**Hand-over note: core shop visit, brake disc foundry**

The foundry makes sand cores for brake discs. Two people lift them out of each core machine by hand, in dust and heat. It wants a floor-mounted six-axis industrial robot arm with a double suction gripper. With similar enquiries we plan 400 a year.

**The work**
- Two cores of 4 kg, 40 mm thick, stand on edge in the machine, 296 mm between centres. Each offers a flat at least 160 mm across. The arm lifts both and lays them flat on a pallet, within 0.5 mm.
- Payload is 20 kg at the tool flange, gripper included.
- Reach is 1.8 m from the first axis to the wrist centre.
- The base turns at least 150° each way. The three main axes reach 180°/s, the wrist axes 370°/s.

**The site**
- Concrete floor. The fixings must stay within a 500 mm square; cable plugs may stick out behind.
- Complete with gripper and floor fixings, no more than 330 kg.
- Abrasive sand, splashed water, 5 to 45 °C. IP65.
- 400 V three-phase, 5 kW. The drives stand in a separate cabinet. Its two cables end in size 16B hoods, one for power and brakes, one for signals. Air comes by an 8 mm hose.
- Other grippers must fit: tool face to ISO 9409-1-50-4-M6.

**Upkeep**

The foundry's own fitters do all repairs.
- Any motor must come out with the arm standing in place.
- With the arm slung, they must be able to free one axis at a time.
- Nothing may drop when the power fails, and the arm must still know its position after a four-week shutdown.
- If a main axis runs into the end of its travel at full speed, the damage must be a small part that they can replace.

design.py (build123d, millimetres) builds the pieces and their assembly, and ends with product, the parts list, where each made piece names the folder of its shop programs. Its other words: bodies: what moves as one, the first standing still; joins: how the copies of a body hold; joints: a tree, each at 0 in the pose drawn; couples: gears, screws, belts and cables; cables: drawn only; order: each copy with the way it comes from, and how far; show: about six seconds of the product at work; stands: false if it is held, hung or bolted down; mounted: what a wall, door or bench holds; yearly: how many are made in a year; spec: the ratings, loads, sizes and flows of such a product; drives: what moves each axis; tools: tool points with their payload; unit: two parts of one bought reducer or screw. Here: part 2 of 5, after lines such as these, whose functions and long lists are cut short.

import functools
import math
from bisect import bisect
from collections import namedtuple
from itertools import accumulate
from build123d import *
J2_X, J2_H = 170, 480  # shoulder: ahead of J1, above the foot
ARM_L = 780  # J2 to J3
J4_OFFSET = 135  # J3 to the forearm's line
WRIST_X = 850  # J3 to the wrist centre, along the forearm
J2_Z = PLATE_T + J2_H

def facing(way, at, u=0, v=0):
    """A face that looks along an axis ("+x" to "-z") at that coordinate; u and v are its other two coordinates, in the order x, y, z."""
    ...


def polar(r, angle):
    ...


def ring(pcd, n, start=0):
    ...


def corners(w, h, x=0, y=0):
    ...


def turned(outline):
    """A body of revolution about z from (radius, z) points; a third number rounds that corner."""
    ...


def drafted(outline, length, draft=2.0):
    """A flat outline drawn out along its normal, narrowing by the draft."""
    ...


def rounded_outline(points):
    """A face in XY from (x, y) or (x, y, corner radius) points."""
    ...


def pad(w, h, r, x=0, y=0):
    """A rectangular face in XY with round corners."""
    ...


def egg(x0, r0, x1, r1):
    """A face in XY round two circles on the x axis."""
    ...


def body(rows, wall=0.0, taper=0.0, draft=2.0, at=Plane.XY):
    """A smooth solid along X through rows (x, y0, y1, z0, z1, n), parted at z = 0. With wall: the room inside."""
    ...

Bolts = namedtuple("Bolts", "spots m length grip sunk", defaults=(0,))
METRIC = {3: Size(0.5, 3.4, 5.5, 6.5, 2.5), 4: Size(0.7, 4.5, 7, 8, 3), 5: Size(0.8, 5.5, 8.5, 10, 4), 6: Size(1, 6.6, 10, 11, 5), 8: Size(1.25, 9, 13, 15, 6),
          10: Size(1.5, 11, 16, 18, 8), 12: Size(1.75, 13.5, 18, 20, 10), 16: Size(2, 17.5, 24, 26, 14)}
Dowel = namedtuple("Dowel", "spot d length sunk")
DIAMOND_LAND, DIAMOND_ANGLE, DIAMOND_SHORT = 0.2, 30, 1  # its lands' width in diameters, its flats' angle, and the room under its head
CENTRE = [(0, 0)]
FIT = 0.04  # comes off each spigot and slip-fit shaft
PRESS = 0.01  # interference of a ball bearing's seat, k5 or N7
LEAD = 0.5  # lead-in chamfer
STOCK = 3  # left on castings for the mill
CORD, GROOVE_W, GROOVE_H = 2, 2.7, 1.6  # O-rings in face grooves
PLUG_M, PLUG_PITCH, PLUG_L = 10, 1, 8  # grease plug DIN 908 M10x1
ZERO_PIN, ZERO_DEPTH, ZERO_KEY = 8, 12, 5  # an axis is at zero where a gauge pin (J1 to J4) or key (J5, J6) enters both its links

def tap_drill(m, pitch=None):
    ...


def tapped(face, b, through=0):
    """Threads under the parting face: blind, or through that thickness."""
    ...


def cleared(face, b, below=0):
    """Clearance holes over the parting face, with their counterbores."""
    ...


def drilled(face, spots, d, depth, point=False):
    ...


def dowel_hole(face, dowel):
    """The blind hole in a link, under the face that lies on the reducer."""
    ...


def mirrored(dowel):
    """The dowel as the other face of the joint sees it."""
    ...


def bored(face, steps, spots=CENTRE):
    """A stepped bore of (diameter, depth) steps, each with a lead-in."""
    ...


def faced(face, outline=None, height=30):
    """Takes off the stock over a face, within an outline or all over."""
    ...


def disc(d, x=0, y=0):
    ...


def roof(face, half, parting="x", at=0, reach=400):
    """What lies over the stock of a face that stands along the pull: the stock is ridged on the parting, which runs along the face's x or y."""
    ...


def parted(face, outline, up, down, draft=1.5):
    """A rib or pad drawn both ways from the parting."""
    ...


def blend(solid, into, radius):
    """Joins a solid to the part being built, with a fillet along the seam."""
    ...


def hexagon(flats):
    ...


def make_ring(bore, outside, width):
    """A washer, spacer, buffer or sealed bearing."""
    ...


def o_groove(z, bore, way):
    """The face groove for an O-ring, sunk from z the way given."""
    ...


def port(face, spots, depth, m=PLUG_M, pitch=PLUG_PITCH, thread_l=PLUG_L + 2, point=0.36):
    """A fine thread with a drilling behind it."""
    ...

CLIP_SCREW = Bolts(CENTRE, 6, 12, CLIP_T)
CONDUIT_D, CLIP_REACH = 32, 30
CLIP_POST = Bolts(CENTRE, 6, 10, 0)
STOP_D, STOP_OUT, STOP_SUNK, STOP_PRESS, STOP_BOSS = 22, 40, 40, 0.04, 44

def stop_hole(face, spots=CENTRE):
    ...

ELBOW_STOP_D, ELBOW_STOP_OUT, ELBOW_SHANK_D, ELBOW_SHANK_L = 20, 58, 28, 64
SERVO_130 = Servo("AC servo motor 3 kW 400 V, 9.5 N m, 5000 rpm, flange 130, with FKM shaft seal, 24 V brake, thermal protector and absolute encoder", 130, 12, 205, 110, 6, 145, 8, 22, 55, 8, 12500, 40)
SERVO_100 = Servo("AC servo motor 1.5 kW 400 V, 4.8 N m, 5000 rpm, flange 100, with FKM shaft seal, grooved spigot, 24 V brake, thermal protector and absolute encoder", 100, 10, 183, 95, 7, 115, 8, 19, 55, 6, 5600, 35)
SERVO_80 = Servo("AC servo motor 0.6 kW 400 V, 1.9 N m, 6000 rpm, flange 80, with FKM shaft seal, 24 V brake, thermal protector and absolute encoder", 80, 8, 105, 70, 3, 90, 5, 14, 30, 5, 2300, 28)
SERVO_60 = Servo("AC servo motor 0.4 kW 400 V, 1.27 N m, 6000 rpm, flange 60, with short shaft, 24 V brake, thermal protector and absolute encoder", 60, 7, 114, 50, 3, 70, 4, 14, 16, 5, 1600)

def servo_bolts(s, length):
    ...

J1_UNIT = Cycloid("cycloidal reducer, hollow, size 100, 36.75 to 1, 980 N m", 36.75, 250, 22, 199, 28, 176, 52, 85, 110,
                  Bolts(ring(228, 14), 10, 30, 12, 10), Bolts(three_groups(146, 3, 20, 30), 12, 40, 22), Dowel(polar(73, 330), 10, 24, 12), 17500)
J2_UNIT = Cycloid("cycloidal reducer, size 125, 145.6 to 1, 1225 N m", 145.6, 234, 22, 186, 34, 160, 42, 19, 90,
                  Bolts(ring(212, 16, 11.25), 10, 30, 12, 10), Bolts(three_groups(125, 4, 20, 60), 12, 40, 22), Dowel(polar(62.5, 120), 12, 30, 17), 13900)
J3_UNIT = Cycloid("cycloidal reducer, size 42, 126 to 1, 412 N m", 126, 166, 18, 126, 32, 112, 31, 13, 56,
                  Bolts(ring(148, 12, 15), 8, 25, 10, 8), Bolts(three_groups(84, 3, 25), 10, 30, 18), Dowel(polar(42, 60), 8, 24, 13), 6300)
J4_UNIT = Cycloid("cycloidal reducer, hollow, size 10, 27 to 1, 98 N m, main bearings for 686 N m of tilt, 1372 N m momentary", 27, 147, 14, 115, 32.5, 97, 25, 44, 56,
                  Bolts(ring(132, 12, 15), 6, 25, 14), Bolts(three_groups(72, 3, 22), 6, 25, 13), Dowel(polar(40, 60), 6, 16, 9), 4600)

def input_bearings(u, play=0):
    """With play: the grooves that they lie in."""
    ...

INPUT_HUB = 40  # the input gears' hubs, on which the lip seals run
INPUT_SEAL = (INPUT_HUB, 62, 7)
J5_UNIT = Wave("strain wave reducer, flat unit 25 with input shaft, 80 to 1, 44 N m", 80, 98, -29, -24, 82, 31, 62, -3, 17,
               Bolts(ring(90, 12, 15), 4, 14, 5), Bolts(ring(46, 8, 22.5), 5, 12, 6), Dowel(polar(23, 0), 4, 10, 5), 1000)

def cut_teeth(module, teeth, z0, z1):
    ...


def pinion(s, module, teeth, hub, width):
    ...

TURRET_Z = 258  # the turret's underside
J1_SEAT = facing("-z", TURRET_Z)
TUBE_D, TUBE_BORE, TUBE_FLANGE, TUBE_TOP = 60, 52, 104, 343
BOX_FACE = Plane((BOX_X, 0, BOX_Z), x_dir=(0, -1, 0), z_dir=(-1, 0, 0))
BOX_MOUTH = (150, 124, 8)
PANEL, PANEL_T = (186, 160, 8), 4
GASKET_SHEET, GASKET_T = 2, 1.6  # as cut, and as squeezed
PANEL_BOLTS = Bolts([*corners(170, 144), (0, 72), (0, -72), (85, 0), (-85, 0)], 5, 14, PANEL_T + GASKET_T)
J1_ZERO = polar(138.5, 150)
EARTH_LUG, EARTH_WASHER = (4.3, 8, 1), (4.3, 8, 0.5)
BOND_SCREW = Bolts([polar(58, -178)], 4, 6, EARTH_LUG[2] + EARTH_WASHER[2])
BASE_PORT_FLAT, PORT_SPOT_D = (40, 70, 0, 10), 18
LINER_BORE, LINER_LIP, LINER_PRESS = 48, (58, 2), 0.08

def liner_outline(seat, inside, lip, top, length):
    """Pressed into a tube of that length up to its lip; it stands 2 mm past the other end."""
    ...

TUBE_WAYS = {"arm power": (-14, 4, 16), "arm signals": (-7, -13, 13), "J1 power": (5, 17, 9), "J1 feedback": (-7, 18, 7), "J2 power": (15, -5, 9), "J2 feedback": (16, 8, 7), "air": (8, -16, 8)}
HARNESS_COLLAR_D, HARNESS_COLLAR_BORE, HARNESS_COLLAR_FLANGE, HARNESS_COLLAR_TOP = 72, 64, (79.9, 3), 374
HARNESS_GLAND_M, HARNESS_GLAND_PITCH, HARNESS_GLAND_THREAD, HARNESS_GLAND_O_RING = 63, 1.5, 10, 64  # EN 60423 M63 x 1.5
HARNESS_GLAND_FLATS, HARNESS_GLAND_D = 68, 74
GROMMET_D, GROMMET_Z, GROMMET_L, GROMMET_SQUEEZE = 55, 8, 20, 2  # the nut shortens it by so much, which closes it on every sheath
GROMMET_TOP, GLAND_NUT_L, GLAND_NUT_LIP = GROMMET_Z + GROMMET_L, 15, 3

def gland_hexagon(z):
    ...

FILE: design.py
def make_harness_gland():
    """The grommet sits on a shoulder in it; the plugs pass its bore."""
    r, rim, top = HARNESS_GLAND_M / 2, HARNESS_GLAND_D / 2, GROMMET_TOP - 2
    with BuildPart() as gland:
        add(turned([(0, -HARNESS_GLAND_THREAD), (r, -HARNESS_GLAND_THREAD), (r, 0), (rim, 0), (rim, 3), (r, 3), (r, top), (0, top)]))
        extrude(gland_hexagon(3), amount=GROMMET_Z - 3, dir=(0, 0, 1))
        bored(Plane.XY.offset(top), [(GROMMET_D, top - GROMMET_Z), (LINER_BORE, top + HARNESS_GLAND_THREAD)])
        o_groove(0, HARNESS_GLAND_O_RING, 1)
    return gland.part


def make_gland_nut():
    with BuildPart() as nut:
        extrude(gland_hexagon(GROMMET_TOP - GLAND_NUT_L), amount=GLAND_NUT_L + GLAND_NUT_LIP, dir=(0, 0, 1))
        drilled(facing("-z", GROMMET_TOP - GLAND_NUT_L), CENTRE, HARNESS_GLAND_M, GLAND_NUT_L)
        bored(Plane.XY.offset(GROMMET_TOP + GLAND_NUT_LIP), [(LINER_BORE, GLAND_NUT_LIP)])
    return nut.part


def make_tube_grommet():
    """The gland's insert, at its free length."""
    low, length = GROMMET_Z - GROMMET_SQUEEZE / 2, GROMMET_L + GROMMET_SQUEEZE
    with BuildPart() as grommet:
        extrude(Plane.XY.offset(low) * disc(GROMMET_D + 0.4), amount=length)
        for x, y, d in TUBE_WAYS.values():
            drilled(Plane.XY.offset(low + length), [(x, y)], d, length)
    return grommet.part


# The connector plate is on the back of the base
PANEL_FACE = BOX_FACE.offset(GASKET_T + PANEL_T)
SOCKETS, SOCKET_CUT, SOCKET_HOLES = [(-56, 0), (6, 0)], (35, 82, 3), (32, 103)  # heavy connectors of size 16B: power and brakes, encoders and signals
SOCKET_BOLTS = Bolts([p for x, y in SOCKETS for p in corners(*SOCKET_HOLES, x, y)], 4, 8, 4)
BATTERY_AT, BATTERY = (58, 42), (40, 60, 22)
BATTERY_BOLTS = Bolts([(BATTERY_AT[0], BATTERY_AT[1] + v) for v in (-24, 24)], 3, 6, 2.5)
BATTERY_LEAD_D = 8
BUTTONS_AT = [(x, y) for x in (47, 67) for y in (-14, -34, -54)]  # one brake release for each axis, J1 to J6
BUTTON_M, BUTTON_PITCH, BUTTON_L, AIR_AT, AIR_M = 12, 0.75, 22, (62, 2), 12
EARTH_AT = (31, -8)
EARTH_SCREW = BOND_SCREW._replace(spots=[EARTH_AT])
BOARD, BOARD_T, BOARD_AT, BOARD_GAP = (44, 46, 3), 1.6, (47, 33), 20  # 6 mm clear of the cored mouth
BOARD_HOLES, BOARD_IN, BOARD_OUT = corners(36, 38), (10, 0), (0, -18)  # screws, the battery's plug, the encoders' plug
BOARD_POSTS = Bolts([(BOARD_AT[0] + x, BOARD_AT[1] + y) for x, y in BOARD_HOLES], 3, 4, 0)
BOARD_SCREWS = Bolts(BOARD_HOLES, 3, 6, BOARD_T)
BOARD_FACE = BOX_FACE.location * Pos(*BOARD_AT, GASKET_T - BOARD_GAP) * Rot(0, 180, 0)


def make_panel_gasket():
    with BuildPart() as gasket:
        extrude(pad(*PANEL), amount=GASKET_SHEET)
        extrude(pad(*BOX_MOUTH), amount=GASKET_SHEET, mode=Mode.SUBTRACT)
        cleared(Plane.XY, PANEL_BOLTS)
    return gasket.part


def make_connector_plate():
    top = Plane.XY.offset(PANEL_T)
    with BuildPart() as plate:
        extrude(pad(*PANEL), amount=PANEL_T)
        cleared(Plane.XY, PANEL_BOLTS)
        for x, y in SOCKETS:
            extrude(pad(*SOCKET_CUT, x, y), amount=PANEL_T, mode=Mode.SUBTRACT)
        for bolts in (SOCKET_BOLTS, BATTERY_BOLTS, BOARD_POSTS, EARTH_SCREW):
            tapped(top, bolts, through=PANEL_T)
        for spots, d in (([BATTERY_AT], BATTERY_LEAD_D), (BUTTONS_AT, BUTTON_M), ([AIR_AT], AIR_M)):
            drilled(top, spots, d, PANEL_T)
    return plate.part


def make_heavy_connector():
    """Bulkhead housing with its insert, and the cable's hood latched on by a lever at each end: 57 wide over their pivots."""
    with BuildPart() as connector:
        extrude(pad(43, 113, 4), amount=SOCKET_BOLTS.grip)
        extrude(pad(41, 92, 6), amount=26)
        add(drafted(Plane.XY.offset(26) * pad(43, 93, 7), 40, 5))
        add(turned([(0, 66), (16, 66), (16, 80), (13, 84), (0, 84)]))
        extrude(pad(SOCKET_CUT[0] - 2, SOCKET_CUT[1] - 2, 3), amount=-16)
        for end in (1, -1):
            cheek = rounded_outline([(end * y, z, 3) for y, z in ((16, 9), (32, 9), (66, 30), (66, 40), (16, 40))])
            for x in (-25.5, 22.5):
                extrude(facing("+x", x) * cheek, amount=3, dir=(1, 0, 0))
            extrude(facing("+x", -25.5) * pad(6, 8, 2, 63 * end, 35), amount=51)
            for z in (15, 34):  # the lever's pivot and the hood's locking pin
                extrude(facing("+x", -28.5) * disc(7, 24 * end, z), amount=57)
        cleared(Plane.XY, SOCKET_BOLTS._replace(spots=corners(*SOCKET_HOLES)))
    return connector.part


def make_battery_box():
    with BuildPart() as box:
        extrude(pad(*BATTERY[:2], 4), amount=BATTERY[2])
        cleared(Plane.XY, BATTERY_BOLTS._replace(spots=[(0, -24), (0, 24)], sunk=BATTERY[2]))
    return box.part


def make_panel_fitting(m, head, height, behind):
    """A push button or bulkhead union, screwed into the plate."""
    return turned([(0, -behind), (m / 2 - 2, -behind), (m / 2 - 2, -6), (m / 2, -6), (m / 2, 0), (head / 2, 0), (head / 2, height / 2), (head / 2 - 3, height / 2), (head / 2 - 3, height), (0, height)])


def make_earth_lug():
    with BuildPart() as lug:
        extrude(egg(0, EARTH_LUG[1] / 2, 9, 2), amount=EARTH_LUG[2])
        add(facing("+x", 8, 0, 2.5).location * turned([(0, 0), (2.5, 0), (2.5, 8), (0, 8)]))
        Hole(EARTH_LUG[0] / 2)
    return lug.part


def make_battery_board():
    with BuildPart() as board:
        extrude(pad(*BOARD), amount=BOARD_T)
        drilled(Plane.XY.offset(BOARD_T), BOARD_HOLES, 3.2, BOARD_T)
    return board.part


# ================================================================ turret
J1_MODULE, J1_TEETH = 2, (24, 80)  # pinion and centre gear
J1_CENTRES = J1_MODULE * sum(J1_TEETH) / 2
PAD_Z = 352
PAD = Plane.XY.offset(PAD_Z)
J1_MOTOR = Plane((0, J1_CENTRES, PAD_Z), x_dir=(-1, 0, 0), z_dir=(0, 0, -1))
J1_MOTOR_BOLTS = servo_bolts(SERVO_130, 25)
J1_PINION = (SERVO_130, J1_MODULE, J1_TEETH[0], 38, 21)
GEAR_Z, GEAR_W, GEAR_BORE, GEAR_SHOULDER = 295, 20, 64, 80
GEAR_SEAT, GEAR_FLANGE = 3, (104, 10)  # the sleeve's flange enters the gear so far
GEAR_BOLTS = Bolts(ring(92, 6), 5, 16, 8, 9)
CHAMBER_Z = GEAR_Z + GEAR_W + 5
GEAR_BEARING = (75, 95, 10)  # 6815 over the gear: tight on its hub, floating in the turret
TUBE_SEAL = (TUBE_D, 80, 8)
TUBE_SEAL_Z = TUBE_TOP - HARNESS_COLLAR_FLANGE[1] - TUBE_SEAL[2]
SHOULDER_Y, SHOULDER_BACK_Y, J2_MOTOR_Y, SHOULDER_R = -58, 8, 40, 122
J2_MOTOR_BOSS = (144, 144, 20)
J2_SEAT = facing("-y", SHOULDER_Y, J2_X, J2_Z)
J2_BACK = facing("+y", J2_MOTOR_Y, J2_X, J2_Z)
J2_MOTOR = Plane(J2_BACK.origin, x_dir=(0, 0, -1), z_dir=(0, -1, 0))
J2_MOTOR_BOLTS = servo_bolts(SERVO_130, 25)
J2_INPUT_GRIP = 22
UPRIGHT = Plane((0, 0, 0), x_dir=(0, 0, 1), z_dir=(0, 1, 0))
WEB_ROWS = [(285, -15, 138, -88, 56, 2.6), (325, 20, 162, -73, 40, 3), (365, 42, 194, -59, 22, 3.6), (415, 51, 228, -54, 9, 4.2), (475, 62, 262, -52, 6, 4.5)]  # z; x from, to; y from, to
WEB_POCKET = [(84, 334, 10), (142, 334, 10), (176, 384, 8), (84, 412, 10)]
J2_STOP_R = 146
J2_STOPS = [polar(J2_STOP_R, a) for a in (216, 269)]
J2_SEAT_D = 2 * J2_STOP_R + STOP_BOSS + 6
J2_ZERO_R, J2_ZERO_ANGLE, ZERO_BOSS = 134, 16, 22  # behind the upright
J2_ZERO = polar(J2_ZERO_R, 90 + J2_ZERO_ANGLE)
J1_LUG, J1_LUG_L = (24, 56, 8, -106, TURRET_Z + 17), 150
J1_LUG_FACE, J1_LUG_BOLT = facing("-x", J1_LUG[3] - J1_LUG[0] / 2, -136, TURRET_Z + 20), Bolts(CENTRE, 6, 8, 0)  # for a dog that narrows J1's range
BRACKET_FACE = facing("+z", 334, 10, -108)
BRACKET_BOLTS = Bolts([(-16, 0), (16, 0)], 6, 12, 3)
SHOULDER_PADS = (0, 90)  # angles of the two pads on the shoulder's rim
SHOULDER_PAD_R, SHOULDER_PAD_Y = 128, -26
SHOULDER_PAD_BOLT = Bolts(CENTRE, 10, 10, 0)
J1_PORT, J2_PORT, J2_PORT_L = (-56, -28), facing("+y", SHOULDER_BACK_Y, J2_X, J2_Z - 86), 28


def shoulder_pad(angle):
    x, z = polar(1, angle)
    return Plane((J2_X + SHOULDER_PAD_R * x, SHOULDER_PAD_Y, J2_Z + SHOULDER_PAD_R * z), x_dir=(0, 1, 0), z_dir=(x, 0, z))


@functools.cache
def turret_blank():
    """The outside as cast, parted on the arm's middle plane."""
    near, middle = facing("-y", 0), facing("-y", 0, J2_X, J2_Z)
    deep, back = -SHOULDER_Y + STOCK, -SHOULDER_BACK_Y - STOCK
    with BuildPart() as blank:
        with BuildSketch(Plane.XZ):
            with BuildLine():
                Polyline((0, 334), (0, TURRET_Z - 10), (157, TURRET_Z - 10), (155, 290))
                Spline((155, 290), (140, 314), (100, 328), (0, 334), tangents=((-0.05, 1), (-1, 0.05)))
            make_face()
        revolve(axis=Axis.Z)
        motor_pad = parted(near, pad(150, 76, 14, 0, PAD_Z - 30), 52, J1_CENTRES + 70).solid()
        blend(motor_pad.fillet(11, motor_pad.faces().sort_by(Axis.Y)[0].edges()), blank, 8)
        blend(body(WEB_ROWS, at=UPRIGHT), blank, 8)
        blend(middle.location * turned([(0, back), (SHOULDER_R + 1.5, back, 7), (SHOULDER_R + 2, 0), (SHOULDER_R, deep), (0, deep)]), blank, 8)
        blend(drafted(facing("+y", 0, J2_X, J2_Z) * pad(*J2_MOTOR_BOSS), J2_MOTOR_Y + STOCK), blank, 4)
        add(parted(near, pad(66, 44, 8, BRACKET_FACE.origin.X, BRACKET_FACE.origin.Z - 15), 122, 0))
        add(parted(near, pad(*J1_LUG), J1_LUG_L, 0))
        for angle in SHOULDER_PADS:
            add(parted(middle.rotated((0, -angle, 0)), pad(24, 36, 6, SHOULDER_PAD_R - 8), 46, 4))
        for spot in J2_STOPS:
            add(parted(middle, disc(STOP_BOSS + 3, *spot), deep, 0))
        add(parted(middle, egg(J2_ZERO_R - 12, ZERO_BOSS / 2 + 2, J2_ZERO_R, ZERO_BOSS / 2).rotate(Axis.Z, 90 + J2_ZERO_ANGLE), deep, 0))
        add(roof(J1_SEAT, 120), mode=Mode.SUBTRACT)
    return blank.part


@functools.cache
def turret_rooms():
    """The cored gear chambers of J1 and J2, and the pocket in the back of the web."""
    r, seat = J1_UNIT.body / 2 - STOCK, TURRET_Z + J1_UNIT.depth
    first = turned([(0, TURRET_Z - 12), (r, TURRET_Z - 12), (r - 1, seat - 2), (90, seat - 2), (89, CHAMBER_Z, 5), (0, CHAMBER_Z)])
    first += Solid.extrude(Plane.XY.offset(GEAR_Z - 4) * pad(108, 98, 14, 0, J1_CENTRES + 6), (0, 0, 38))  # round the pinion
    r, floor = J2_UNIT.body / 2 - STOCK, -J2_UNIT.depth - 6
    back = SHOULDER_Y - J2_MOTOR_Y
    second = turned([(0, 5), (r, 5), (r - 1, floor, 3), (53, floor, 3), (52, back + 26, 3), (22, back + 26), (21, back - 5), (0, back - 5)])
    pocket = Solid.extrude(facing("-y", -26) * rounded_outline(WEB_POCKET), (0, 70, 0))
    return first, J2_SEAT.location * second, pocket.fillet(5, pocket.faces().sort_by(Axis.Y)[0].edges())


def motor_bore(s):
    """A motor's pilot, the lip seal behind it, and the way through."""
    return [(s.pilot, s.pilot_h + 1), (INPUT_SEAL[1], s.pilot_h + 1.5 + INPUT_SEAL[2]), (INPUT_HUB + 10, 32)]


J1_BORE = [(J1_UNIT.body, J1_UNIT.depth + 1)]
J2_BORE = [(J2_UNIT.body, J2_UNIT.depth + 1)]
CHAMBER = facing("-z", CHAMBER_Z)
TUBE_BORE_STEPS = [(GEAR_BEARING[1] + FIT / 2, GEAR_BEARING[2] + 1), (TUBE_SEAL[1], TUBE_TOP - CHAMBER_Z), (HARNESS_COLLAR_D, 46)]
PINION_BORE = [(SERVO_130.pilot, SERVO_130.pilot_h + 1), (60, PAD_Z - GEAR_Z + 6)]
J1_MOTOR_FACE = facing("+z", PAD_Z, 0, J1_CENTRES)
GLAND_WAY, GLAND_WAY_D = Plane.XY.offset(394), HARNESS_GLAND_D + 4  # past the root of J2's stop boss
PAD_SPOT, BRACKET_SPOT, J2_MOTOR_SPOT = (160, 152, 11), (84, 60, 11), 192


def make_turret():
    with BuildPart() as turret:
        add(turret_blank())
        add(turret_rooms(), mode=Mode.SUBTRACT)
        faced(J1_SEAT)
        bored(J1_SEAT, J1_BORE)
        tapped(J1_SEAT, J1_UNIT.case_bolts)
        bored(CHAMBER, TUBE_BORE_STEPS)
        faced(GLAND_WAY, disc(GLAND_WAY_D), 50)
        faced(J1_MOTOR_FACE, pad(*PAD_SPOT))
        bored(J1_MOTOR_FACE, PINION_BORE)
        tapped(J1_MOTOR_FACE, J1_MOTOR_BOLTS)
        faced(PAD, disc(PORT_SPOT_D, *J1_PORT), 12)
        port(PAD, [J1_PORT], PAD_Z - CHAMBER_Z + 2)
        faced(BRACKET_FACE, pad(*BRACKET_SPOT), 30)
        tapped(BRACKET_FACE, BRACKET_BOLTS)
        drilled(J1_SEAT, [(J1_ZERO[0], -J1_ZERO[1])], ZERO_PIN, CHAMBER_Z - TURRET_Z + 4)
        tapped(J1_LUG_FACE, J1_LUG_BOLT, through=J1_LUG[0])
        faced(J2_SEAT, disc(J2_SEAT_D), 40)
        bored(J2_SEAT, J2_BORE)
        tapped(J2_SEAT, J2_UNIT.case_bolts)
        stop_hole(J2_SEAT, J2_STOPS)
        drilled(J2_SEAT, [J2_ZERO], ZERO_PIN, -SHOULDER_Y)
        faced(J2_BACK, disc(J2_MOTOR_SPOT), 10)
        bored(J2_BACK, motor_bore(SERVO_130))
        tapped(J2_BACK, J2_MOTOR_BOLTS)
        faced(J2_PORT, disc(PORT_SPOT_D), 10)
        port(J2_PORT, CENTRE, J2_PORT_L)
        for angle in SHOULDER_PADS:
            faced(shoulder_pad(angle), pad(90, 50, 0), 10)
            tapped(shoulder_pad(angle), SHOULDER_PAD_BOLT)
    return turret.part


def make_j1_sleeve():
    """The reducer's hollow input, in its frame."""
    top = TURRET_Z - GEAR_Z - GEAR_SEAT
    with BuildPart() as sleeve:
        add(Pos(0, 0, top) * make_ring(GEAR_BORE, J1_UNIT.sun - FIT, J1_UNIT.out_z - 12 - top))
        add(Pos(0, 0, top) * make_ring(GEAR_BORE, GEAR_FLANGE[0] - FIT, GEAR_FLANGE[1]))
        add(input_bearings(J1_UNIT, FIT), mode=Mode.SUBTRACT)
        tapped(facing("-z", top), GEAR_BOLTS, through=GEAR_FLANGE[1])
    return sleeve.part


def centre_gear_outline():
    tip, bore, seat, shoulder, journal = J1_MODULE * (J1_TEETH[1] + 2) / 2, GEAR_BORE / 2, GEAR_FLANGE[0] / 2, GEAR_SHOULDER / 2, (GEAR_BEARING[0] + PRESS) / 2
    step = CHAMBER_Z - GEAR_Z
    top = step + GEAR_BEARING[2]
    return [(seat + LEAD, 0), (tip, 0), (tip, GEAR_W), (shoulder, GEAR_W), (shoulder, step), (journal, step), (journal, top - LEAD), (journal - LEAD, top), (bore, top), (bore, GEAR_SEAT), (seat, GEAR_SEAT), (seat, LEAD)]


def make_centre_gear():
    with BuildPart() as gear:
        add(turned(centre_gear_outline()))
        cut_teeth(J1_MODULE, J1_TEETH[1], 0, GEAR_W)
        cleared(Plane.XY.offset(GEAR_SEAT), GEAR_BOLTS)
    return gear.part


def make_j1_pinion():
    return pinion(*J1_PINION)


BRACKET_W, BRACKET_T, BRACKET_R, BRACKET_OUT, BRACKET_DROP = 50, 3, 3, 52, 44
BRACKET_BACK, BRACKET_CLIP = 12, facing("-y", -BRACKET_OUT - BRACKET_T, 0, -30)


def make_cable_bracket():
    """Carries the conduit's clip beside the turret."""
    with BuildPart() as bracket:
        with BuildSketch(Plane.YZ) as side:
            Polygon((BRACKET_BACK, 0), (BRACKET_BACK, BRACKET_T), (-BRACKET_OUT - BRACKET_T, BRACKET_T), (-BRACKET_OUT - BRACKET_T, -BRACKET_DROP), (-BRACKET_OUT, -BRACKET_DROP), (-BRACKET_OUT, 0), align=None)
            fillet(side.vertices().sort_by_distance((-BRACKET_OUT, 0, 0))[0], BRACKET_R)
            fillet(side.vertices().sort_by_distance((-BRACKET_OUT - BRACKET_T, BRACKET_T, 0))[0], BRACKET_R + BRACKET_T)
        extrude(amount=BRACKET_W / 2, both=True)
        cleared(Plane.XY, BRACKET_BOLTS)
        drilled(BRACKET_CLIP, CENTRE, METRIC[CLIP_SCREW.m].clear, BRACKET_T)
    return bracket.part


# ================================================================ lower arm
# along the arm; outer and inner face; front and rear; fullness
ARM_ROWS = [(-100, -138, -102, -22, 22, 3), (-88, -150, -100, -53, 53, 3.5), (-55, -174, -98, -87, 87, 4), (0, -208, -98, -104, 104, 5), (80, -246, -108, -98, 98, 5), (170, -264, -147, -88, 88, 5.5),
            (300, -272, -170, -80, 80, 6), (450, -271, -173, -72, 72, 6.5), (590, -264, -160, -68, 68, 6.5), (690, -247, -136, -71, 71, 6.5), (780, -218, -120, -75, 75, 6.5),
            (820, -203, -120, -64, 64, 5), (845, -193, -122, -38, 38, 4), (853, -189, -124, -14, 14, 3)]
ARM_WALL, ARM_TAPER = 11, 0.1
ELBOW_Y = -88  # the J3 reducer's seat
HUB_GAP = 2
Hub = namedtuple("Hub", "unit x seat radius spot window")
HUBS = [Hub(J2_UNIT, 0, SHOULDER_Y, 96, 150, (0, 79, 88, 58)), Hub(J3_UNIT, ARM_L, ELBOW_Y, 68, 108, (ARM_L - 104, 48, ARM_L, 60))]
CARRIER_PLATE_T = 5  # steel under each group of carrier screws spreads their preload over the aluminium
ARM_PADS = [facing("-y", -269, 178), facing("-y", -266, 608)]
ARM_PAD, ARM_PAD_SPOT = (28, 74, 13), (50, 96, 11)
ARM_PAD_BOLTS = Bolts([(0, -24), (0, 24)], 6, 8, 0)
ARM_POST = CLIP_POST._replace(spots=[(66, 0)])  # carries the lower conduit clip, from J2's axis
ARM_CLIP, ARM_CLIP_BOSS = facing("-y", -172, 660, 22), 28  # the upper one sits deep in the arm, so that the conduit beyond it is long enough for J3
J2_LUG, J2_LUG_HALF = [(178, -160, 0), (150, -62, 4), (120, -62, 4), (120, -140, 0)], 46  # meets a buffer just past each end of J2's range
J2_ZERO_FACE = facing("+y", J2_LUG[1][1], *polar(J2_ZERO_R, J2_ZERO_ANGLE))
J3_ZERO = (-28, -90)  # on the elbow, behind and under J3
J3_ZERO_FACE, J3_ZERO_RIB = facing("+y", ELBOW_Y - J3_UNIT.flange - HUB_GAP, ARM_L + J3_ZERO[1], -J3_ZERO[0]), (24, 44, 4)
J3_LUG = [(630, -163, 0), (634, -106, 0), (672, -111, 10), (704, -142, 0)]  # meets 24 mm of a buffer as the forearm folds down
J3_LUG_H, J3_LUG_RIB, J3_LUG_RIB_H = 37, [(622, -165, 0), (628, -104, 3), (640, -104, 3), (640, -165, 0)], 46
J3_UP_LUG, J3_UP_LUG_H = (49, 50, 5, 740.5, -135), 145  # behind J3: meets the same buffer just past the upward end


def hub_face(hub):
    return facing("+y", hub.seat - hub.unit.flange - HUB_GAP, hub.x)


def hub_joint(hub):
    """The carrier's face."""
    return facing("-y", hub.seat - hub.unit.out_z, hub.x)


def hub_floor(hub):
    return hub_joint(hub).offset(hub.unit.out_bolts.grip)


def hub_bore(hub):
    return [(hub.unit.output, hub.unit.out_z - hub.unit.flange - HUB_GAP)]


def carrier_bolts(hub):
    b = hub.unit.out_bolts
    return b._replace(length=b.length + CARRIER_PLATE_T, grip=b.grip + CARRIER_PLATE_T)

def carrier_plate(hub):
    """Lies under the first group of screws."""
    b = hub.unit.out_bolts
    spots = b.spots[:len(b.spots) // 3]
    r, (first, last) = math.hypot(*spots[0]), (math.degrees(math.atan2(y, x)) for x, y in (spots[0], spots[-1]))
    with BuildPart() as plate:
        with BuildSketch():
            SlotArc(Edge.make_circle(r, start_angle=first, end_angle=last), hub.spot - 2 * r - 1)
        extrude(amount=CARRIER_PLATE_T, dir=(0, 0, 1))
        cleared(Plane.XY, b._replace(spots=spots))
    return plate.part


def make_carrier_plate_j2():
    return carrier_plate(HUBS[0])


def make_carrier_plate_j3():
    return carrier_plate(HUBS[1])


@functools.cache
def arm_blank():
    """The outside as cast, parted on its plane of symmetry."""
    with BuildPart() as blank:
        add(body(ARM_ROWS, taper=ARM_TAPER))
        for hub in HUBS:
            r, face = hub.radius, hub_face(hub)
            boss = face.location * turned([(0, 8), (r - 1, 8), (r + 2, -10), (r + 2, -26, 20), (r - 10, -44), (0, -44)])
            blend(boss - roof(face, r), blank, 6)
        for face in ARM_PADS:
            add(Solid.extrude_taper(face.offset(-16) * pad(ARM_PAD[0] + 6, ARM_PAD[1] + 6, ARM_PAD[2] + 3), face.z_dir * 22, 8) - roof(face, 40))
        add(parted(Plane.XY, rounded_outline(J2_LUG), J2_LUG_HALF, J2_LUG_HALF))
        add(parted(Plane.XY, pad(*J3_ZERO_RIB, J3_ZERO_FACE.origin.X, J3_ZERO_FACE.origin.Y - J3_ZERO_RIB[1] / 2), J3_ZERO_FACE.origin.Z + 12, 0))
        add(parted(Plane.XY, rounded_outline(J3_LUG), 0, J3_LUG_H))
        add(parted(Plane.XY, rounded_outline(J3_LUG_RIB), 0, J3_LUG_RIB_H))
        add(parted(Plane.XY, pad(*J3_UP_LUG), J3_UP_LUG_H, 0, 1))
    return blank.part


@functools.cache
def arm_room():
    """The cored inside with both windows."""
    with BuildPart() as room:
        add(body(ARM_ROWS[3:11], ARM_WALL, ARM_TAPER))
        for hub, way in zip(HUBS, (1, -1)):
            floor = hub_floor(hub).origin.Y - STOCK
            extrude(facing("+y", floor, hub.x) * disc(2 * hub.radius + 8), amount=60, mode=Mode.SUBTRACT)
            ramp = [(hub.x - way * 120, floor, 0), (hub.x + way * (hub.radius - 10), floor, 0), (hub.x + way * 165, -200, 0), (hub.x + way * 165, -290, 0), (hub.x - way * 120, -290, 0)]
            window = Solid.extrude(facing("-y", floor + 5) * egg(*hub.window), (0, -200, 0))
            add(window & Solid.extrude(Plane.XY.offset(-100) * rounded_outline(ramp), (0, 0, 200)))
        extrude(ARM_CLIP.offset(STOCK) * disc(ARM_CLIP_BOSS), amount=-30, mode=Mode.SUBTRACT)
    return room.part


def make_lower_arm():
    with BuildPart() as arm:
        add(arm_blank())
        add(arm_room(), mode=Mode.SUBTRACT)
        for hub in HUBS:
            faced(hub_face(hub), disc(2 * hub.radius + 6), 10)
            bored(hub_face(hub), hub_bore(hub))
            faced(hub_floor(hub), disc(hub.spot), 6)
            cleared(hub_joint(hub), hub.unit.out_bolts)
            drilled(hub_floor(hub), CENTRE, PLUG_M, hub.unit.out_bolts.grip)
            dowel_hole(hub_face(hub).offset(-hub_bore(hub)[0][1]), mirrored(hub.unit.dowel))
        tapped(hub_floor(HUBS[0]), ARM_POST)
        faced(ARM_CLIP, disc(ARM_CLIP_BOSS + 6), 10)
        tapped(ARM_CLIP, CLIP_SCREW)
        drilled(J2_ZERO_FACE, CENTRE, ZERO_PIN, ZERO_DEPTH, point=True)
        drilled(J3_ZERO_FACE, CENTRE, ZERO_PIN, J3_ZERO_RIB[1] + 6)
        for face in ARM_PADS:
            faced(face, pad(*ARM_PAD_SPOT), 10)
            tapped(face, ARM_PAD_BOLTS, through=22)
            drilled(face, ARM_PAD_BOLTS.spots, tap_drill(ARM_PAD_BOLTS.m), 140)  # on through the far wall, for the screws that hold it on the mill
    return arm.part


# ================================================================ elbow
SIDEWAYS = Plane((0, 0, 0), x_dir=(1, 0, 0), z_dir=(0, -1, 0))
# along the forearm; bottom and top; far and near side; fullness near and far
ELBOW_ROWS = [(-114, 15, 95, -70, 38, (2.5, 3.5)), (-106, -28, 130, -103, 62, (3, 5)), (-85, -66, 168, -115, 78, (3.5, 6)), (-45, -96, 204, -117, 84, (4, 6.5)), (10, -104, 224, -117, 85, (4, 6.5)),
              (60, -84, 227, -116, 85, (4, 6)), (100, -30, 226, -112, 85, (3.4, 5)), (125, 36, 223, -102, 84, (2.6, 3.6)), (144, 51, 220, -92, 83, (2.2, 2.9)), (164, 53, 218, -87, 82, (2.05, 2.6))]
ELBOW_WALL = 7
J3_MOTOR_Y, STEP_Z = 30, 72
HAUNCH_W, HAUNCH_H = 20, 10  # fills the corner of the motor's step, so that the nose has a wall all round J4's reducer
J3_SEAT, J3_BACK = facing("-y", ELBOW_Y), facing("+y", J3_MOTOR_Y)
J3_MOTOR = Plane(J3_BACK.origin, x_dir=(1, 0, 0), z_dir=(0, -1, 0))
J3_MOTOR_BOLTS = servo_bolts(SERVO_100, 25)
J3_INPUT_GRIP, J3_SPOT, J3_SEAT_D = 46, (400, 200, 0, 0, 38), 214
J3_BORE = [(J3_UNIT.body, J3_UNIT.depth + 1)]
NOSE_X, J4_OUT_X, J4_MOTOR_X, BULKHEAD_T = 155, 159, 63, 14
NOSE = facing("+x", NOSE_X, 0, J4_OFFSET)
J4_SEAT = facing("+x", J4_OUT_X - J4_UNIT.out_z, 0, J4_OFFSET)
J4_BORE = [(J4_UNIT.outside + 2, NOSE_X - J4_SEAT.origin.X), (J4_UNIT.body, NOSE_X - J4_SEAT.origin.X + J4_UNIT.depth + 1)]
J4_MODULE, J4_TEETH = 1.25, (30, 66)
J4_CENTRES = J4_MODULE * sum(J4_TEETH) / 2
J4_BACK, J4_MOTOR_FACE = facing("-x", J4_MOTOR_X, 0, J4_OFFSET), facing("-x", J4_MOTOR_X, J4_CENTRES, J4_OFFSET)
J4_MOTOR = Plane(J4_MOTOR_FACE.origin, x_dir=(0, -1, 0), z_dir=(1, 0, 0))
J4_MOTOR_BOLTS = servo_bolts(SERVO_80, 16)
J4_PINION = (SERVO_80, J4_MODULE, J4_TEETH[0], 26, 12)
J4_INPUT_X, J4_INPUT_D, J4_HOLLOW = 94.5, 54, 36
J4_GEAR_W, J4_GEAR_BOLTS = 12.5, Bolts(ring(45, 6), 4, 16, 10)
SLEEVE_D, SLEEVE_BORE, SLEEVE_FLANGE, SLEEVE_END = 32, 27, 54, 58
SLEEVE_LINER = (23, 32, 2)  # bore, lip and its thickness
ELBOW_POST, POST_SPOT_D = CLIP_POST._replace(spots=[(-10, -60)]), 16  # on the bulkhead: clips the forearm's leads before they twist
SLEEVE_SEAL = (SLEEVE_D, 42, 5)
SLEEVE_BORE_STEPS = [(SLEEVE_SEAL[1], SLEEVE_SEAL[2]), (SLEEVE_D + 3, BULKHEAD_T + 1)]
BULKHEAD_SPOT, BULKHEAD_REACH = (146, 92, 20, 33), 180  # one face seats the motor, the sleeve's seal and the wrist connector
JUNCTION_AT, JUNCTION = (-30, 0), (18, 44, 20)  # the forearm's leads unplug here
JUNCTION_BOLTS = Bolts([(JUNCTION_AT[0], v) for v in (-30, 30)], 4, 8, 3)
J4_ZERO = (82.5, 0)
RIB_Z, RIBS_X, RIB_Y = 236, (58, 106), (-62, 96)
RIB_TOP = Plane.XY.offset(RIB_Z)
RIB_BOLTS = Bolts([(x, y) for x in RIBS_X for y in (-40, 80)], 6, 8, 0)
J4_PORTS, J4_PORT_Z = [(83, 0), (83, J4_CENTRES)], 218
ENTRY, ENTRY_WALL = facing("+x", 144, -6, 0), 44  # the conduit's fitting
ENTRY_D, ENTRY_PAD, FITTING_AXIS, FITTING_MOUTH = 32, (84, 84, 11, 0, -6), 36, 22
ENTRY_RIB, ENTRY_RIB_Y = (70, 72, 6, ENTRY.origin.X - 30), (36, 24)
FITTING_RISE = 35  # its mouth aims the conduit up, over the lower arm's front as the forearm folds down
ENTRY_BOLTS = Bolts(ring(58, 2, 90 - FITTING_RISE), 5, 14, 6)  # on both sides of the conduit
GLAND_AT, GLAND_M, GLAND_BORE = (78, -22), 32, 24
J3_PORT = facing("+x", 92, -53, -38)
J3_STOP, J3_STOP_BOSS = facing("-y", -76, *polar(133, 20)), 60
J3_STOP_FLOOR = facing("+y", J3_STOP.origin.Y + ELBOW_SHANK_L, J3_STOP.origin.X, J3_STOP.origin.Z)
J3_STOP_SCREW, J3_STOP_SCREW_BOSS = Bolts(CENTRE, 8, 55, J3_MOTOR_Y - J3_STOP_FLOOR.origin.Y), 26
SEAM_SLOPE = 52  # of the rear cover's seat
SEAM = Plane((-36, 0, 142), x_dir=(0, 1, 0), z_dir=(-math.sin(math.radians(SEAM_SLOPE)), 0, math.cos(math.radians(SEAM_SLOPE))))
CAP_BOLTS = Bolts([(-64, 6), (-36, -84), (56, -88), (-36, 96), (20, 100)], 5, 16, 8, 50)
CAP_BOSS, CAP_WALL = 23, 5
CAP_WEB, CAP_WEBBED = 40, CAP_BOLTS.spots[:3]  # these bosses of the elbow run outward into its wall; the others stand on J3's walls


@functools.cache
def elbow_skin():
    return body(ELBOW_ROWS, at=SIDEWAYS)


def motor_step(grown=0):
    """The far side steps in for the J3 motor."""
    y, z = J3_MOTOR_Y + STOCK - grown * 2.6, STEP_Z + grown
    corner = [(y, z)] if grown else [(y, z - HAUNCH_H), (y + HAUNCH_W, z)]
    return Solid.extrude(facing("+x", -200) * rounded_outline([(y, -200, 0), *[(*p, 8) for p in corner], (200, z + 6, 0), (200, -200, 0)]), (400, 0, 0))


@functools.cache
def elbow_blank():
    """The outside as cast, parted on the forearm's middle plane."""
    near = facing("-y", 0)
    with BuildPart() as blank:
        add(elbow_skin())
        add(near.location * turned([(0, -40), (104, -40), (107, 0), (105, 60, 34), (89, 80), (87, STOCK - ELBOW_Y), (0, STOCK - ELBOW_Y)]))
        add(motor_step(), mode=Mode.SUBTRACT)
        for x in RIBS_X:
            add(parted(near, pad(26, 50, 6, x, RIB_Z - 19), -RIB_Y[0], RIB_Y[1]))
        add(parted(near, pad(*ENTRY_RIB), *ENTRY_RIB_Y))
        add(parted(near, disc(J3_STOP_BOSS, J3_STOP.origin.X, J3_STOP.origin.Z), STOCK - J3_STOP.origin.Y, 0))
        add(parted(near, disc(J3_STOP_SCREW_BOSS, J3_STOP.origin.X, J3_STOP.origin.Z), 0, J3_MOTOR_Y + STOCK))
        add(parted(near, disc(ZERO_BOSS + 2, *J3_ZERO), STOCK - ELBOW_Y, 0))
        add(roof(NOSE, 90, "y"), mode=Mode.SUBTRACT)
        faced(SEAM.offset(STOCK), height=120)
    return blank.part


@functools.cache
def elbow_rooms():
    """The cored insides: for motor and cables, the J3 gear chamber and the J4 gear chamber."""
    near, front = facing("-y", 0), facing("+x", 0, 0, J4_OFFSET)
    with BuildPart() as room:
        add(body(ELBOW_ROWS[1:8], ELBOW_WALL, at=SIDEWAYS))
        add(motor_step(ELBOW_WALL), mode=Mode.SUBTRACT)
        add(near.location * turned([(0, -40), (38, -40), (34, 36), (40, 42), (112, 42), (112, 100), (0, 100)]), mode=Mode.SUBTRACT)
        extrude(front.offset(J4_MOTOR_X - STOCK) * pad(300, 200, 0, 0, 36), amount=100, mode=Mode.SUBTRACT)
        extrude(facing("+x", ENTRY.origin.X - ENTRY_WALL) * pad(300, 300, 0), amount=60, mode=Mode.SUBTRACT)
        extrude(J3_STOP.offset(10) * disc(J3_STOP_BOSS + 2 * ELBOW_WALL), amount=-44, mode=Mode.SUBTRACT)
        for spot in CAP_BOLTS.spots:
            r, angle = math.hypot(*spot), math.degrees(math.atan2(spot[1], spot[0]))
            boss = egg(r, CAP_BOSS / 2, r + CAP_WEB, CAP_BOSS / 2).rotate(Axis.Z, angle) if spot in CAP_WEBBED else disc(CAP_BOSS, *spot)
            extrude(SEAM.offset(10) * boss, amount=30, dir=-SEAM.z_dir, mode=Mode.SUBTRACT)
    r, floor = J3_UNIT.body / 2 - STOCK, -ELBOW_Y - J3_UNIT.depth - 6
    third = near.location * turned([(0, 5 - ELBOW_Y), (r, 5 - ELBOW_Y), (r - 1, floor, 3), (25, floor), (22, 0), (22, -J3_MOTOR_Y - 5), (0, -J3_MOTOR_Y - 5)])
    r, seat, back = J4_UNIT.body / 2 - STOCK, J4_SEAT.origin.X + STOCK, J4_MOTOR_X + BULKHEAD_T
    with BuildPart() as fourth:
        add(front.location * turned([(0, back), (r, back), (r, seat), (J4_UNIT.outside / 2 - 2, seat), (J4_UNIT.outside / 2 - 2, NOSE_X + 10), (0, NOSE_X + 10)]))
        extrude(front.offset(back) * egg(0, r - 2, J4_CENTRES, 36), amount=25)
    return room.part, third, fourth.part


def make_elbow():
    with BuildPart() as elbow:
        add(elbow_blank())
        add(elbow_rooms(), mode=Mode.SUBTRACT)
        faced(J3_SEAT, disc(J3_SEAT_D), 10)
        drilled(J3_SEAT, [J3_ZERO], ZERO_PIN, ZERO_DEPTH, point=True)
        bored(J3_SEAT, J3_BORE)
        tapped(J3_SEAT, J3_UNIT.case_bolts)
        faced(J3_STOP, disc(J3_STOP_BOSS), 15)
        bored(J3_STOP, [(ELBOW_SHANK_D, ELBOW_SHANK_L)])
        cleared(J3_STOP_FLOOR, J3_STOP_SCREW)
        faced(J3_BACK, pad(*J3_SPOT), 20)
        bored(J3_BACK, motor_bore(SERVO_100))
        tapped(J3_BACK, J3_MOTOR_BOLTS, through=22)
        drilled(J3_BACK, [GLAND_AT], GLAND_M, 22)
        faced(NOSE)
        bored(NOSE, J4_BORE)
        tapped(J4_SEAT, J4_UNIT.case_bolts)
        drilled(NOSE, [J4_ZERO], ZERO_PIN, ZERO_DEPTH, point=True)
        faced(ENTRY, pad(*ENTRY_PAD), 40)
        bored(ENTRY, [(ENTRY_D, ENTRY_WALL + 6)])
        tapped(ENTRY, ENTRY_BOLTS)
        faced(J4_BACK, pad(*BULKHEAD_SPOT), BULKHEAD_REACH)
        tapped(J4_BACK, JUNCTION_BOLTS)
        faced(J4_BACK, disc(POST_SPOT_D, *ELBOW_POST.spots[0]), 10)
        tapped(J4_BACK, ELBOW_POST)
        bored(J4_BACK, SLEEVE_BORE_STEPS)
        drilled(J4_MOTOR_FACE.offset(STOCK), CENTRE, SERVO_80.pilot, STOCK + BULKHEAD_T + 1)
        tapped(J4_MOTOR_FACE, J4_MOTOR_BOLTS)
        faced(RIB_TOP)
        tapped(RIB_TOP, RIB_BOLTS)
        drilled(RIB_TOP, J4_PORTS, PORT_SPOT_D, RIB_Z - J4_PORT_Z)
        port(Plane.XY.offset(J4_PORT_Z), J4_PORTS, 52)
        faced(J3_PORT, disc(PORT_SPOT_D), 30)
        port(J3_PORT, CENTRE, 52)
        faced(SEAM)
        tapped(SEAM, CAP_BOLTS)
    return elbow.part


@functools.cache
def elbow_cap_blank():
    """The elbow's skin behind the seam, and its cored inside, which leaves the screws' bosses; in the seam's frame."""
    into = SEAM.location.inverse()
    with BuildPart() as hollow:
        add(into * body([(ELBOW_ROWS[0][0] + CAP_WALL + 3, 30, 80, -55, 25, (2.5, 3.5)), *[(r[0] + 2, r[1] + 6, r[2] - 7, r[3] + CAP_WALL + 1, r[4] - CAP_WALL - 1, r[5]) for r in ELBOW_ROWS[2:6]]], at=SIDEWAYS))
        add(drafted(facing("-z", 70) * pad(130, 70, 8, 77, -113), 80, 1.5), mode=Mode.SUBTRACT)  # solid over the motor's step
        for spot in CAP_BOLTS.spots:
            add(drafted(facing("-z", 70) * disc(CAP_BOSS, spot[0], -spot[1]), 80, 1.5), mode=Mode.SUBTRACT)
    with BuildPart() as blank:
        add(into * elbow_skin())
        faced(facing("-z", -STOCK), height=400)
    return blank.part, hollow.part


def make_elbow_cover():
    with BuildPart() as cover:
        add(elbow_cap_blank()[0])
        add(elbow_cap_blank()[1], mode=Mode.SUBTRACT)
        faced(facing("-z", 0))
        cleared(Plane.XY, CAP_BOLTS)
    return cover.part


def make_j4_input():
    """The reducer's hollow input, in its frame."""
    low, collar, top = J4_INPUT_X - J4_SEAT.origin.X, -J4_UNIT.depth - 0.4, J4_UNIT.out_z - 3
    bore, sun, flange = J4_HOLLOW / 2, (J4_UNIT.sun - FIT) / 2, (J4_INPUT_D - FIT) / 2
    with BuildPart() as shaft:
        add(turned([(bore, top), (sun, top), (sun, collar), (flange, collar), (flange, low), (bore, low)]))
        add(input_bearings(J4_UNIT, FIT), mode=Mode.SUBTRACT)
        tapped(facing("-z", low), J4_GEAR_BOLTS)
    return shaft.part


def j4_gear_outline():
    """The gear seats on z = 0, with its centring collar below."""
    tip, seat, web = J4_MODULE * (J4_TEETH[1] + 2) / 2, J4_INPUT_D / 2, J4_GEAR_BOLTS.grip
    return [(seat + LEAD, -3), (seat + 3, -3), (seat + 3, 0), (tip, 0), (tip, J4_GEAR_W), (seat + 1, J4_GEAR_W), (seat, web), (J4_HOLLOW / 2, web), (J4_HOLLOW / 2, 0), (seat, 0), (seat, LEAD - 3)]


def make_j4_gear():
    with BuildPart() as gear:
        add(turned(j4_gear_outline()))
        cut_teeth(J4_MODULE, J4_TEETH[1], 0, J4_GEAR_W)
        cleared(Plane.XY, J4_GEAR_BOLTS)
    return gear.part


def make_j4_pinion():
    return pinion(*J4_PINION)


def make_conduit_elbow():
    """A flanged right-angle fitting with its own gasket, in two halves that close round the made-up harness."""
    turn = Rot(0, 0, -FITTING_RISE)
    mouth = Plane(turn * facing("-x", -FITTING_MOUTH, 0, FITTING_AXIS).location)
    with BuildPart() as fitting:
        extrude(turn * pad(46, 72, 21), amount=ENTRY_BOLTS.grip)
        add(turned([(0, 0), (21.5, 0), (21.5, 52), (16, 60), (0, 60)]))
        extrude(mouth * disc(41), amount=-FITTING_MOUTH)
        drilled(facing("-z", 0), CENTRE, ENTRY_D, 54)
        drilled(mouth, CENTRE, CONDUIT_D + 1, FITTING_MOUTH)
        cleared(Plane.XY, ENTRY_BOLTS)
    return fitting.part


def make_gland():
    """J3's plugs pass its body; its slit insert's three holes are drawn as one"""
    with BuildPart() as gland:
        extrude(hexagon(36), amount=5)
        add(turned([(0, -11), (GLAND_M / 2, -11), (GLAND_M / 2, 0), (17, 0), (17, 22), (14, 26), (0, 26)]))
        Hole(GLAND_BORE / 2)
    return gland.part


def make_wrist_connector():
    """Both halves, mated, on their foot."""
    w, length, height = JUNCTION
    spots = [(0, v) for _, v in JUNCTION_BOLTS.spots]
    with BuildPart() as connector:
        with BuildSketch():
            SlotOverall(spots[1][1] - spots[0][1] + 16, w, rotation=90)
        extrude(amount=JUNCTION_BOLTS.grip)
        extrude(pad(w, length, 2), amount=height)
        cleared(Plane.XY, JUNCTION_BOLTS._replace(spots=spots))
    return connector.part


# ================================================================ forearm
NECK_X, FORK_X = 157, 253
NECK_ROWS = [(150, -73, 73, -73, 73, 2), (172, -73, 73, -73, 73, 2), (198, -73, 73, -71, 71, 2.1), (234, -77, 77, -66, 66, 3.1), (260, -80, 80, -63, 63, 4.2)]
NECK_WALL = 7
NECK_BACK, NECK_FRONT, J4_OUT = facing("-x", NECK_X), facing("+x", FORK_X), facing("+x", J4_OUT_X)
NECK_FLOOR = J4_OUT.offset(J4_UNIT.out_bolts.grip)
NECK_SEAT = [(J4_UNIT.output, J4_OUT_X - NECK_X), (SLEEVE_D, 16)]
NECK_MOUTH, ACCESS_D = 56, 11  # the driver reaches J4's screws through the front flange
NECK_PAD = (40, 22, 6, 214, -52)
SLEEVE_BOLTS = Bolts(ring(44, 3, 90), 3, 10, 4)
SLEEVE_GLAND = (SLEEVE_D + 2 * GROOVE_W, GROOVE_H)  # for the O-ring under the sleeve's flange
NECK_LUG = (22, 30, 5, NECK_X + 4, J4_ZERO[0] - 4)  # takes J4's zero pin
FORK_BOLTS, FORK_BOLTS_Y, FORK_BOLTS_LEAN = Bolts([(32, 0), (-32, 0)], 8, 30, 17), 40, 10  # a pair on each side leans out, so that a straight driver reaches it by the side window
FORK_JOINTS = [Plane((FORK_X, side * FORK_BOLTS_Y, 0), x_dir=(0, 0, 1), z_dir=(*polar(1, side * FORK_BOLTS_LEAN), 0)) for side in (1, -1)]
FORK_DOWELS, FORK_DOWEL, FORK_DOWEL_DEPTH = [(0, 46), (0, -46)], (6, 20), 12
FORK_PIN = Dowel(FORK_DOWELS[1], *FORK_DOWEL, FORK_DOWEL[1] / 2 + DIAMOND_SHORT)  # the second is a diamond pin, relieved toward the first


@functools.cache
def neck_blank():
    with BuildPart() as blank:
        add(body(NECK_ROWS))
        add(parted(Plane.XY, pad(*NECK_PAD), 0, 64, 3))
        add(parted(Plane.XY, pad(*NECK_LUG), ZERO_BOSS / 2, ZERO_BOSS / 2))
        add([roof(NECK_BACK, 74), roof(NECK_FRONT, 66)], mode=Mode.SUBTRACT)
    return blank.part


@functools.cache
def neck_room():
    with BuildPart() as room:
        add(body([(NECK_FLOOR.origin.X + 2, *NECK_ROWS[1][1:]), *NECK_ROWS[2:4]], NECK_WALL))
        add(facing("+x", 0).location * turned([(0, NECK_X - 10), (13, NECK_X - 10), (13, 200), (25, 200), (25, FORK_X + 10), (0, FORK_X + 10)]))
    return room.part


def make_neck():
    deep = FORK_X - NECK_FLOOR.origin.X
    with BuildPart() as neck:
        add(neck_blank())
        add(neck_room(), mode=Mode.SUBTRACT)
        faced(NECK_BACK)
        bored(NECK_BACK, NECK_SEAT)
        faced(NECK_FRONT)
        bored(NECK_FRONT, [(NECK_MOUTH, deep)])
        drilled(NECK_FRONT, J4_UNIT.out_bolts.spots, ACCESS_D, deep)
        cleared(J4_OUT, J4_UNIT.out_bolts)
        drilled(NECK_FLOOR, CENTRE, *SLEEVE_GLAND)
        tapped(NECK_FLOOR, SLEEVE_BOLTS)
        dowel_hole(facing("-x", J4_OUT_X), mirrored(J4_UNIT.dowel))
        drilled(NECK_BACK, [J4_ZERO], ZERO_PIN, NECK_LUG[0])
        for joint in FORK_JOINTS:
            tapped(joint.offset(2), FORK_BOLTS, through=26)
        drilled(NECK_FRONT, FORK_DOWELS, FORK_DOWEL[0], FORK_DOWEL_DEPTH, point=True)
    return neck.part


def cable_sleeve_outline():
    r, bore, end, top = SLEEVE_D / 2 - 0.05, SLEEVE_BORE / 2, SLEEVE_END - NECK_FLOOR.origin.X, SLEEVE_BOLTS.grip
    return [(bore + 0.5, end), (r - 0.5, end), (r, end + 1.5), (r, 0), (SLEEVE_FLANGE / 2, 0), (SLEEVE_FLANGE / 2, top), (bore + 1.5, top), (bore, top - 1.5), (bore, end + 0.5)]


def make_cable_sleeve():
    """Lines J4's spinning bore."""
    with BuildPart() as sleeve:
        add(turned(cable_sleeve_outline()))
        cleared(Plane.XY, SLEEVE_BOLTS)
    return sleeve.part


def sleeve_liner_outline():
    return liner_outline(SLEEVE_BORE, *SLEEVE_LINER, NECK_FLOOR.origin.X + SLEEVE_BOLTS.grip - SLEEVE_END)


def make_sleeve_liner():
    """Keeps the leads off the sleeve and its rims."""
    return turned(sleeve_liner_outline())


FORK_Y, FORK_Z, CROWN = 60, 61, 3  # half width, half height at the sides, rise of top and bottom
ROOT_X, CHEEK_Y, BOSS_Y, BOSS_R = 742, 48, 41, 58
SEAM_X = 474  # between the side covers
NEAR, FAR = facing("-y", -FORK_Y), facing("+y", FORK_Y)
REAR_WINDOW, MOTOR_WINDOW = (182, 94, 12, 363), (241, 70, 8, 612.5)
BOLT_POCKET, BOLT_POCKET_DEPTH = (30, 94, 8, FORK_BOLTS.grip + 15), 32
BOLT_FLOORS = [Plane(joint.origin, x_dir=joint.z_dir, z_dir=-side * joint.y_dir).offset(-12) for joint, side in zip(FORK_JOINTS, (1, -1))]
SCREW_Z = 54.5
REAR_COVER_BOLTS = Bolts([*[(x, z) for x in (261, 327, 394, 467) for z in (SCREW_Z, -SCREW_Z)], (261, 0), (467, 0)], 4, 10, 4, 18)
BELT_COVER_BOLTS = Bolts([*[(x, z) for x in (481, 571, 664, 757, WRIST_X) for z in (SCREW_Z, -SCREW_Z)], (481, 0), (WRIST_X + SCREW_Z, 0)], 4, 10, 4, 18)
BELT_PITCH, PULLEY_TEETH, BELT_W = 5, 36, 9  # HTD 5M
BELT_TEETH = {"J5": 160, "J6": 112}
SPAN = {j: (n - PULLEY_TEETH) * BELT_PITCH / 2 for j, n in BELT_TEETH.items()}
SIDE = {"J5": 1, "J6": -1}  # J5's belt runs on the far side
LEDGE_Y, JACK_Y, PULLEY_Y = 55.5, 46.5, 60.5  # each motor ends inside the fork's other side, 4 mm short of the plane that the belt runs in there
LEDGE = {j: facing("+y" if s > 0 else "-y", s * LEDGE_Y, WRIST_X - SPAN[j]) for j, s in SIDE.items()}
WRIST_MOTOR = {j: Plane(face.origin, x_dir=(-1, 0, 0), z_dir=face.z_dir) for j, face in LEDGE.items()}
JACK_SEAT = {j: face.offset(JACK_Y - LEDGE_Y) for j, face in LEDGE.items()}
LEDGE_POCKET, JACK_POCKET = (116, 94, 6, 14), (34, 96, 6, 59)
MOTOR_PLATE, MOTOR_PLATE_T, SLOT_TRAVEL = (72, 92, 4), 4, 8
PLATE_BOLTS = Bolts(corners(44, 82), 5, 14, MOTOR_PLATE_T + 1)
WRIST_MOTOR_BOLTS = servo_bolts(SERVO_60, 12)
JACK_X, JACK_W, JACK_L = 51, 10, 35  # the jack screw pushes on the motor's flange, under the plate
JACK_BOLTS = Bolts([(JACK_X, 41), (JACK_X, -41)], 4, 16, JACK_W)
JACK_FACE, JACK_SCREW = facing("+x", JACK_X + JACK_W / 2, 0, JACK_W / 2), Bolts(CENTRE, 4, JACK_L, 0)
# Two lugs inside carry clips on posts: one ends the 600 mm in which the leads twist with J4, the other keeps J6's leads from J5's belt
LEAD_LUGS, LEAD_LUG_R, LEAD_LUG_T = [facing("-y", 30, 410, 35), facing("-y", 30, 590, -24)], 10, 11
LEAD_POST_L, LEAD_POST = 20, Bolts(CENTRE, 6, 8, 0)
J5_OUT_Y = 27
J5_SEAT = facing("+y", J5_OUT_Y - J5_UNIT.flange_top, WRIST_X)
J5_BORE = [(J5_UNIT.outside + 1, FORK_Y - J5_SEAT.origin.Y), (J5_UNIT.body, FORK_Y - BOSS_Y + 1)]
WRIST_BEARING, BEARING_Y = (75, 95, 10), 45  # 6815
WRIST_SEAL = (WRIST_BEARING[0], 90, 5)  # its lip looks at the wrist, and keeps sand and water from the bearing, belts and motors
WRIST_SEAL_Y = BEARING_Y - 0.5 - WRIST_SEAL[2]
WARM_PRESS = 0.035  # P7, on a bearing with C3 play: in aluminium it stays tight to 57 degrees C, and a snap ring holds it besides
BEARING_BORE = [(WRIST_BEARING[1] - WARM_PRESS, FORK_Y - BEARING_Y), (WRIST_SEAL[1], FORK_Y - BOSS_Y + 1)]
SNAP_RING, SNAP_GROOVE = (88.5, 97.5, 2.5), 2.7  # SB 95
SNAP_FACE = facing("-y", -BEARING_Y - WRIST_BEARING[2], WRIST_X)
J5_ZERO_R = 52
FORK_ZERO, FORK_ZERO_ENDS = facing("-z", -J5_ZERO_R, WRIST_X), [(0, 5 - BOSS_Y), (0, -BOSS_Y - 3.5)]
TOP_Z, ROOF_T, TOP_PADS_X = 67, 13, (378, 414, 500, 580, 726)
TOP = Plane.XY.offset(TOP_Z)
VALVE_PLATE, VALVE_PLATE_T = (186, 96, 8, 650), 5
VALVE_PLATE_BOLTS = Bolts([(x, side * y) for x, y in zip(TOP_PADS_X[3:], (26, 14)) for side in (-1, 1)], 6, 14, VALVE_PLATE_T)
HOSE_CLIP_AT, SWITCH_BOLTS = (TOP_PADS_X[0], -14), Bolts([(TOP_PADS_X[2], y) for y in (-22, 22)], 6, 12, 4)
SPARE_PAD_BOLTS = Bolts([(TOP_PADS_X[1], y) for y in (-14, 14)], 6, 8, 0)  # for the user's equipment; short screws blank them


def fork_section(half):
    """The forearm's outline as cast, with stock and draft on the sides; all of it, or the half that sweeps the nose."""
    y, z = FORK_Y + STOCK, FORK_Z - 0.3
    with BuildSketch() as outline:
        with BuildLine():
            Polyline((y, z), (y + 1.6, 0), *([(-y - 1.6, 0), (-y, z)] if half else [(y, -z)]))
            ThreePointArc((-y, z), (0, FORK_Z + CROWN), (y, z))
            if not half:
                ThreePointArc((-y, -z), (0, -FORK_Z - CROWN), (y, -z))
                Polyline((-y, -z), (-y - 1.6, 0), (-y, z))
        make_face()
    return outline.sketch.face()


@functools.cache
def fork_blank():
    end = facing("+x", WRIST_X)
    with BuildPart() as blank:
        extrude(end * fork_section(False), amount=WRIST_X - FORK_X + 10, dir=(-1, 0, 0))
        revolve(end * fork_section(True), Axis((WRIST_X, 0, 0), (0, 1, 0)), 180)
        add(roof(facing("-x", FORK_X), 66), mode=Mode.SUBTRACT)
        for x in TOP_PADS_X:
            add(drafted(Plane.XY.offset(FORK_Z - 2) * pad(24, 76, 8, x), TOP_Z + 2 - FORK_Z + 2, 8))
    return blank.part


@functools.cache
def fork_rooms():
    """The gap between the cheeks, and before it the cored inside with its side windows."""
    across = facing("+y", -FORK_Y - 8)
    with BuildPart() as room:
        extrude(facing("+x", REAR_WINDOW[3] - REAR_WINDOW[0] / 2) * pad(100, 112, 14), amount=210)
        extrude(facing("+x", SEAM_X) * pad(64, 108, 4), amount=ROOT_X - 8 - SEAM_X)
        for start, length, side in ((SEAM_X - 4, 136, -1), (624, ROOT_X - 632, 1)):  # thin walls where no motor seats
            extrude(facing("+x", start) * pad(80, 108, 14, 10 * side), amount=length)
        extrude(facing("+x", FORK_X - 10) * disc(NECK_MOUTH), amount=40)
        for window in (REAR_WINDOW, MOTOR_WINDOW):
            extrude(across * pad(*window), amount=2 * FORK_Y + 16)
        for lug in LEAD_LUGS:
            outline = egg(0, LEAD_LUG_R, 34, LEAD_LUG_R + 2).rotate(Axis.Z, math.copysign(90, lug.origin.Z))
            extrude(lug.offset(STOCK) * outline, amount=STOCK + LEAD_LUG_T, dir=(0, 1, 0), mode=Mode.SUBTRACT)
    with BuildPart() as gap:
        extrude(Plane.XY.offset(-80) * pad(200, 2 * CHEEK_Y, 2, ROOT_X + 100), amount=160)
        for side in ("+y", "-y"):
            add(facing(side, 0, WRIST_X).location * turned([(0, BOSS_Y), (BOSS_R - 1, BOSS_Y), (BOSS_R, CHEEK_Y), (0, CHEEK_Y)]), mode=Mode.SUBTRACT)
        extrude(across * disc(J5_UNIT.body - 2 * STOCK, WRIST_X), amount=2 * FORK_Y + 16)
    return room.part, gap.part
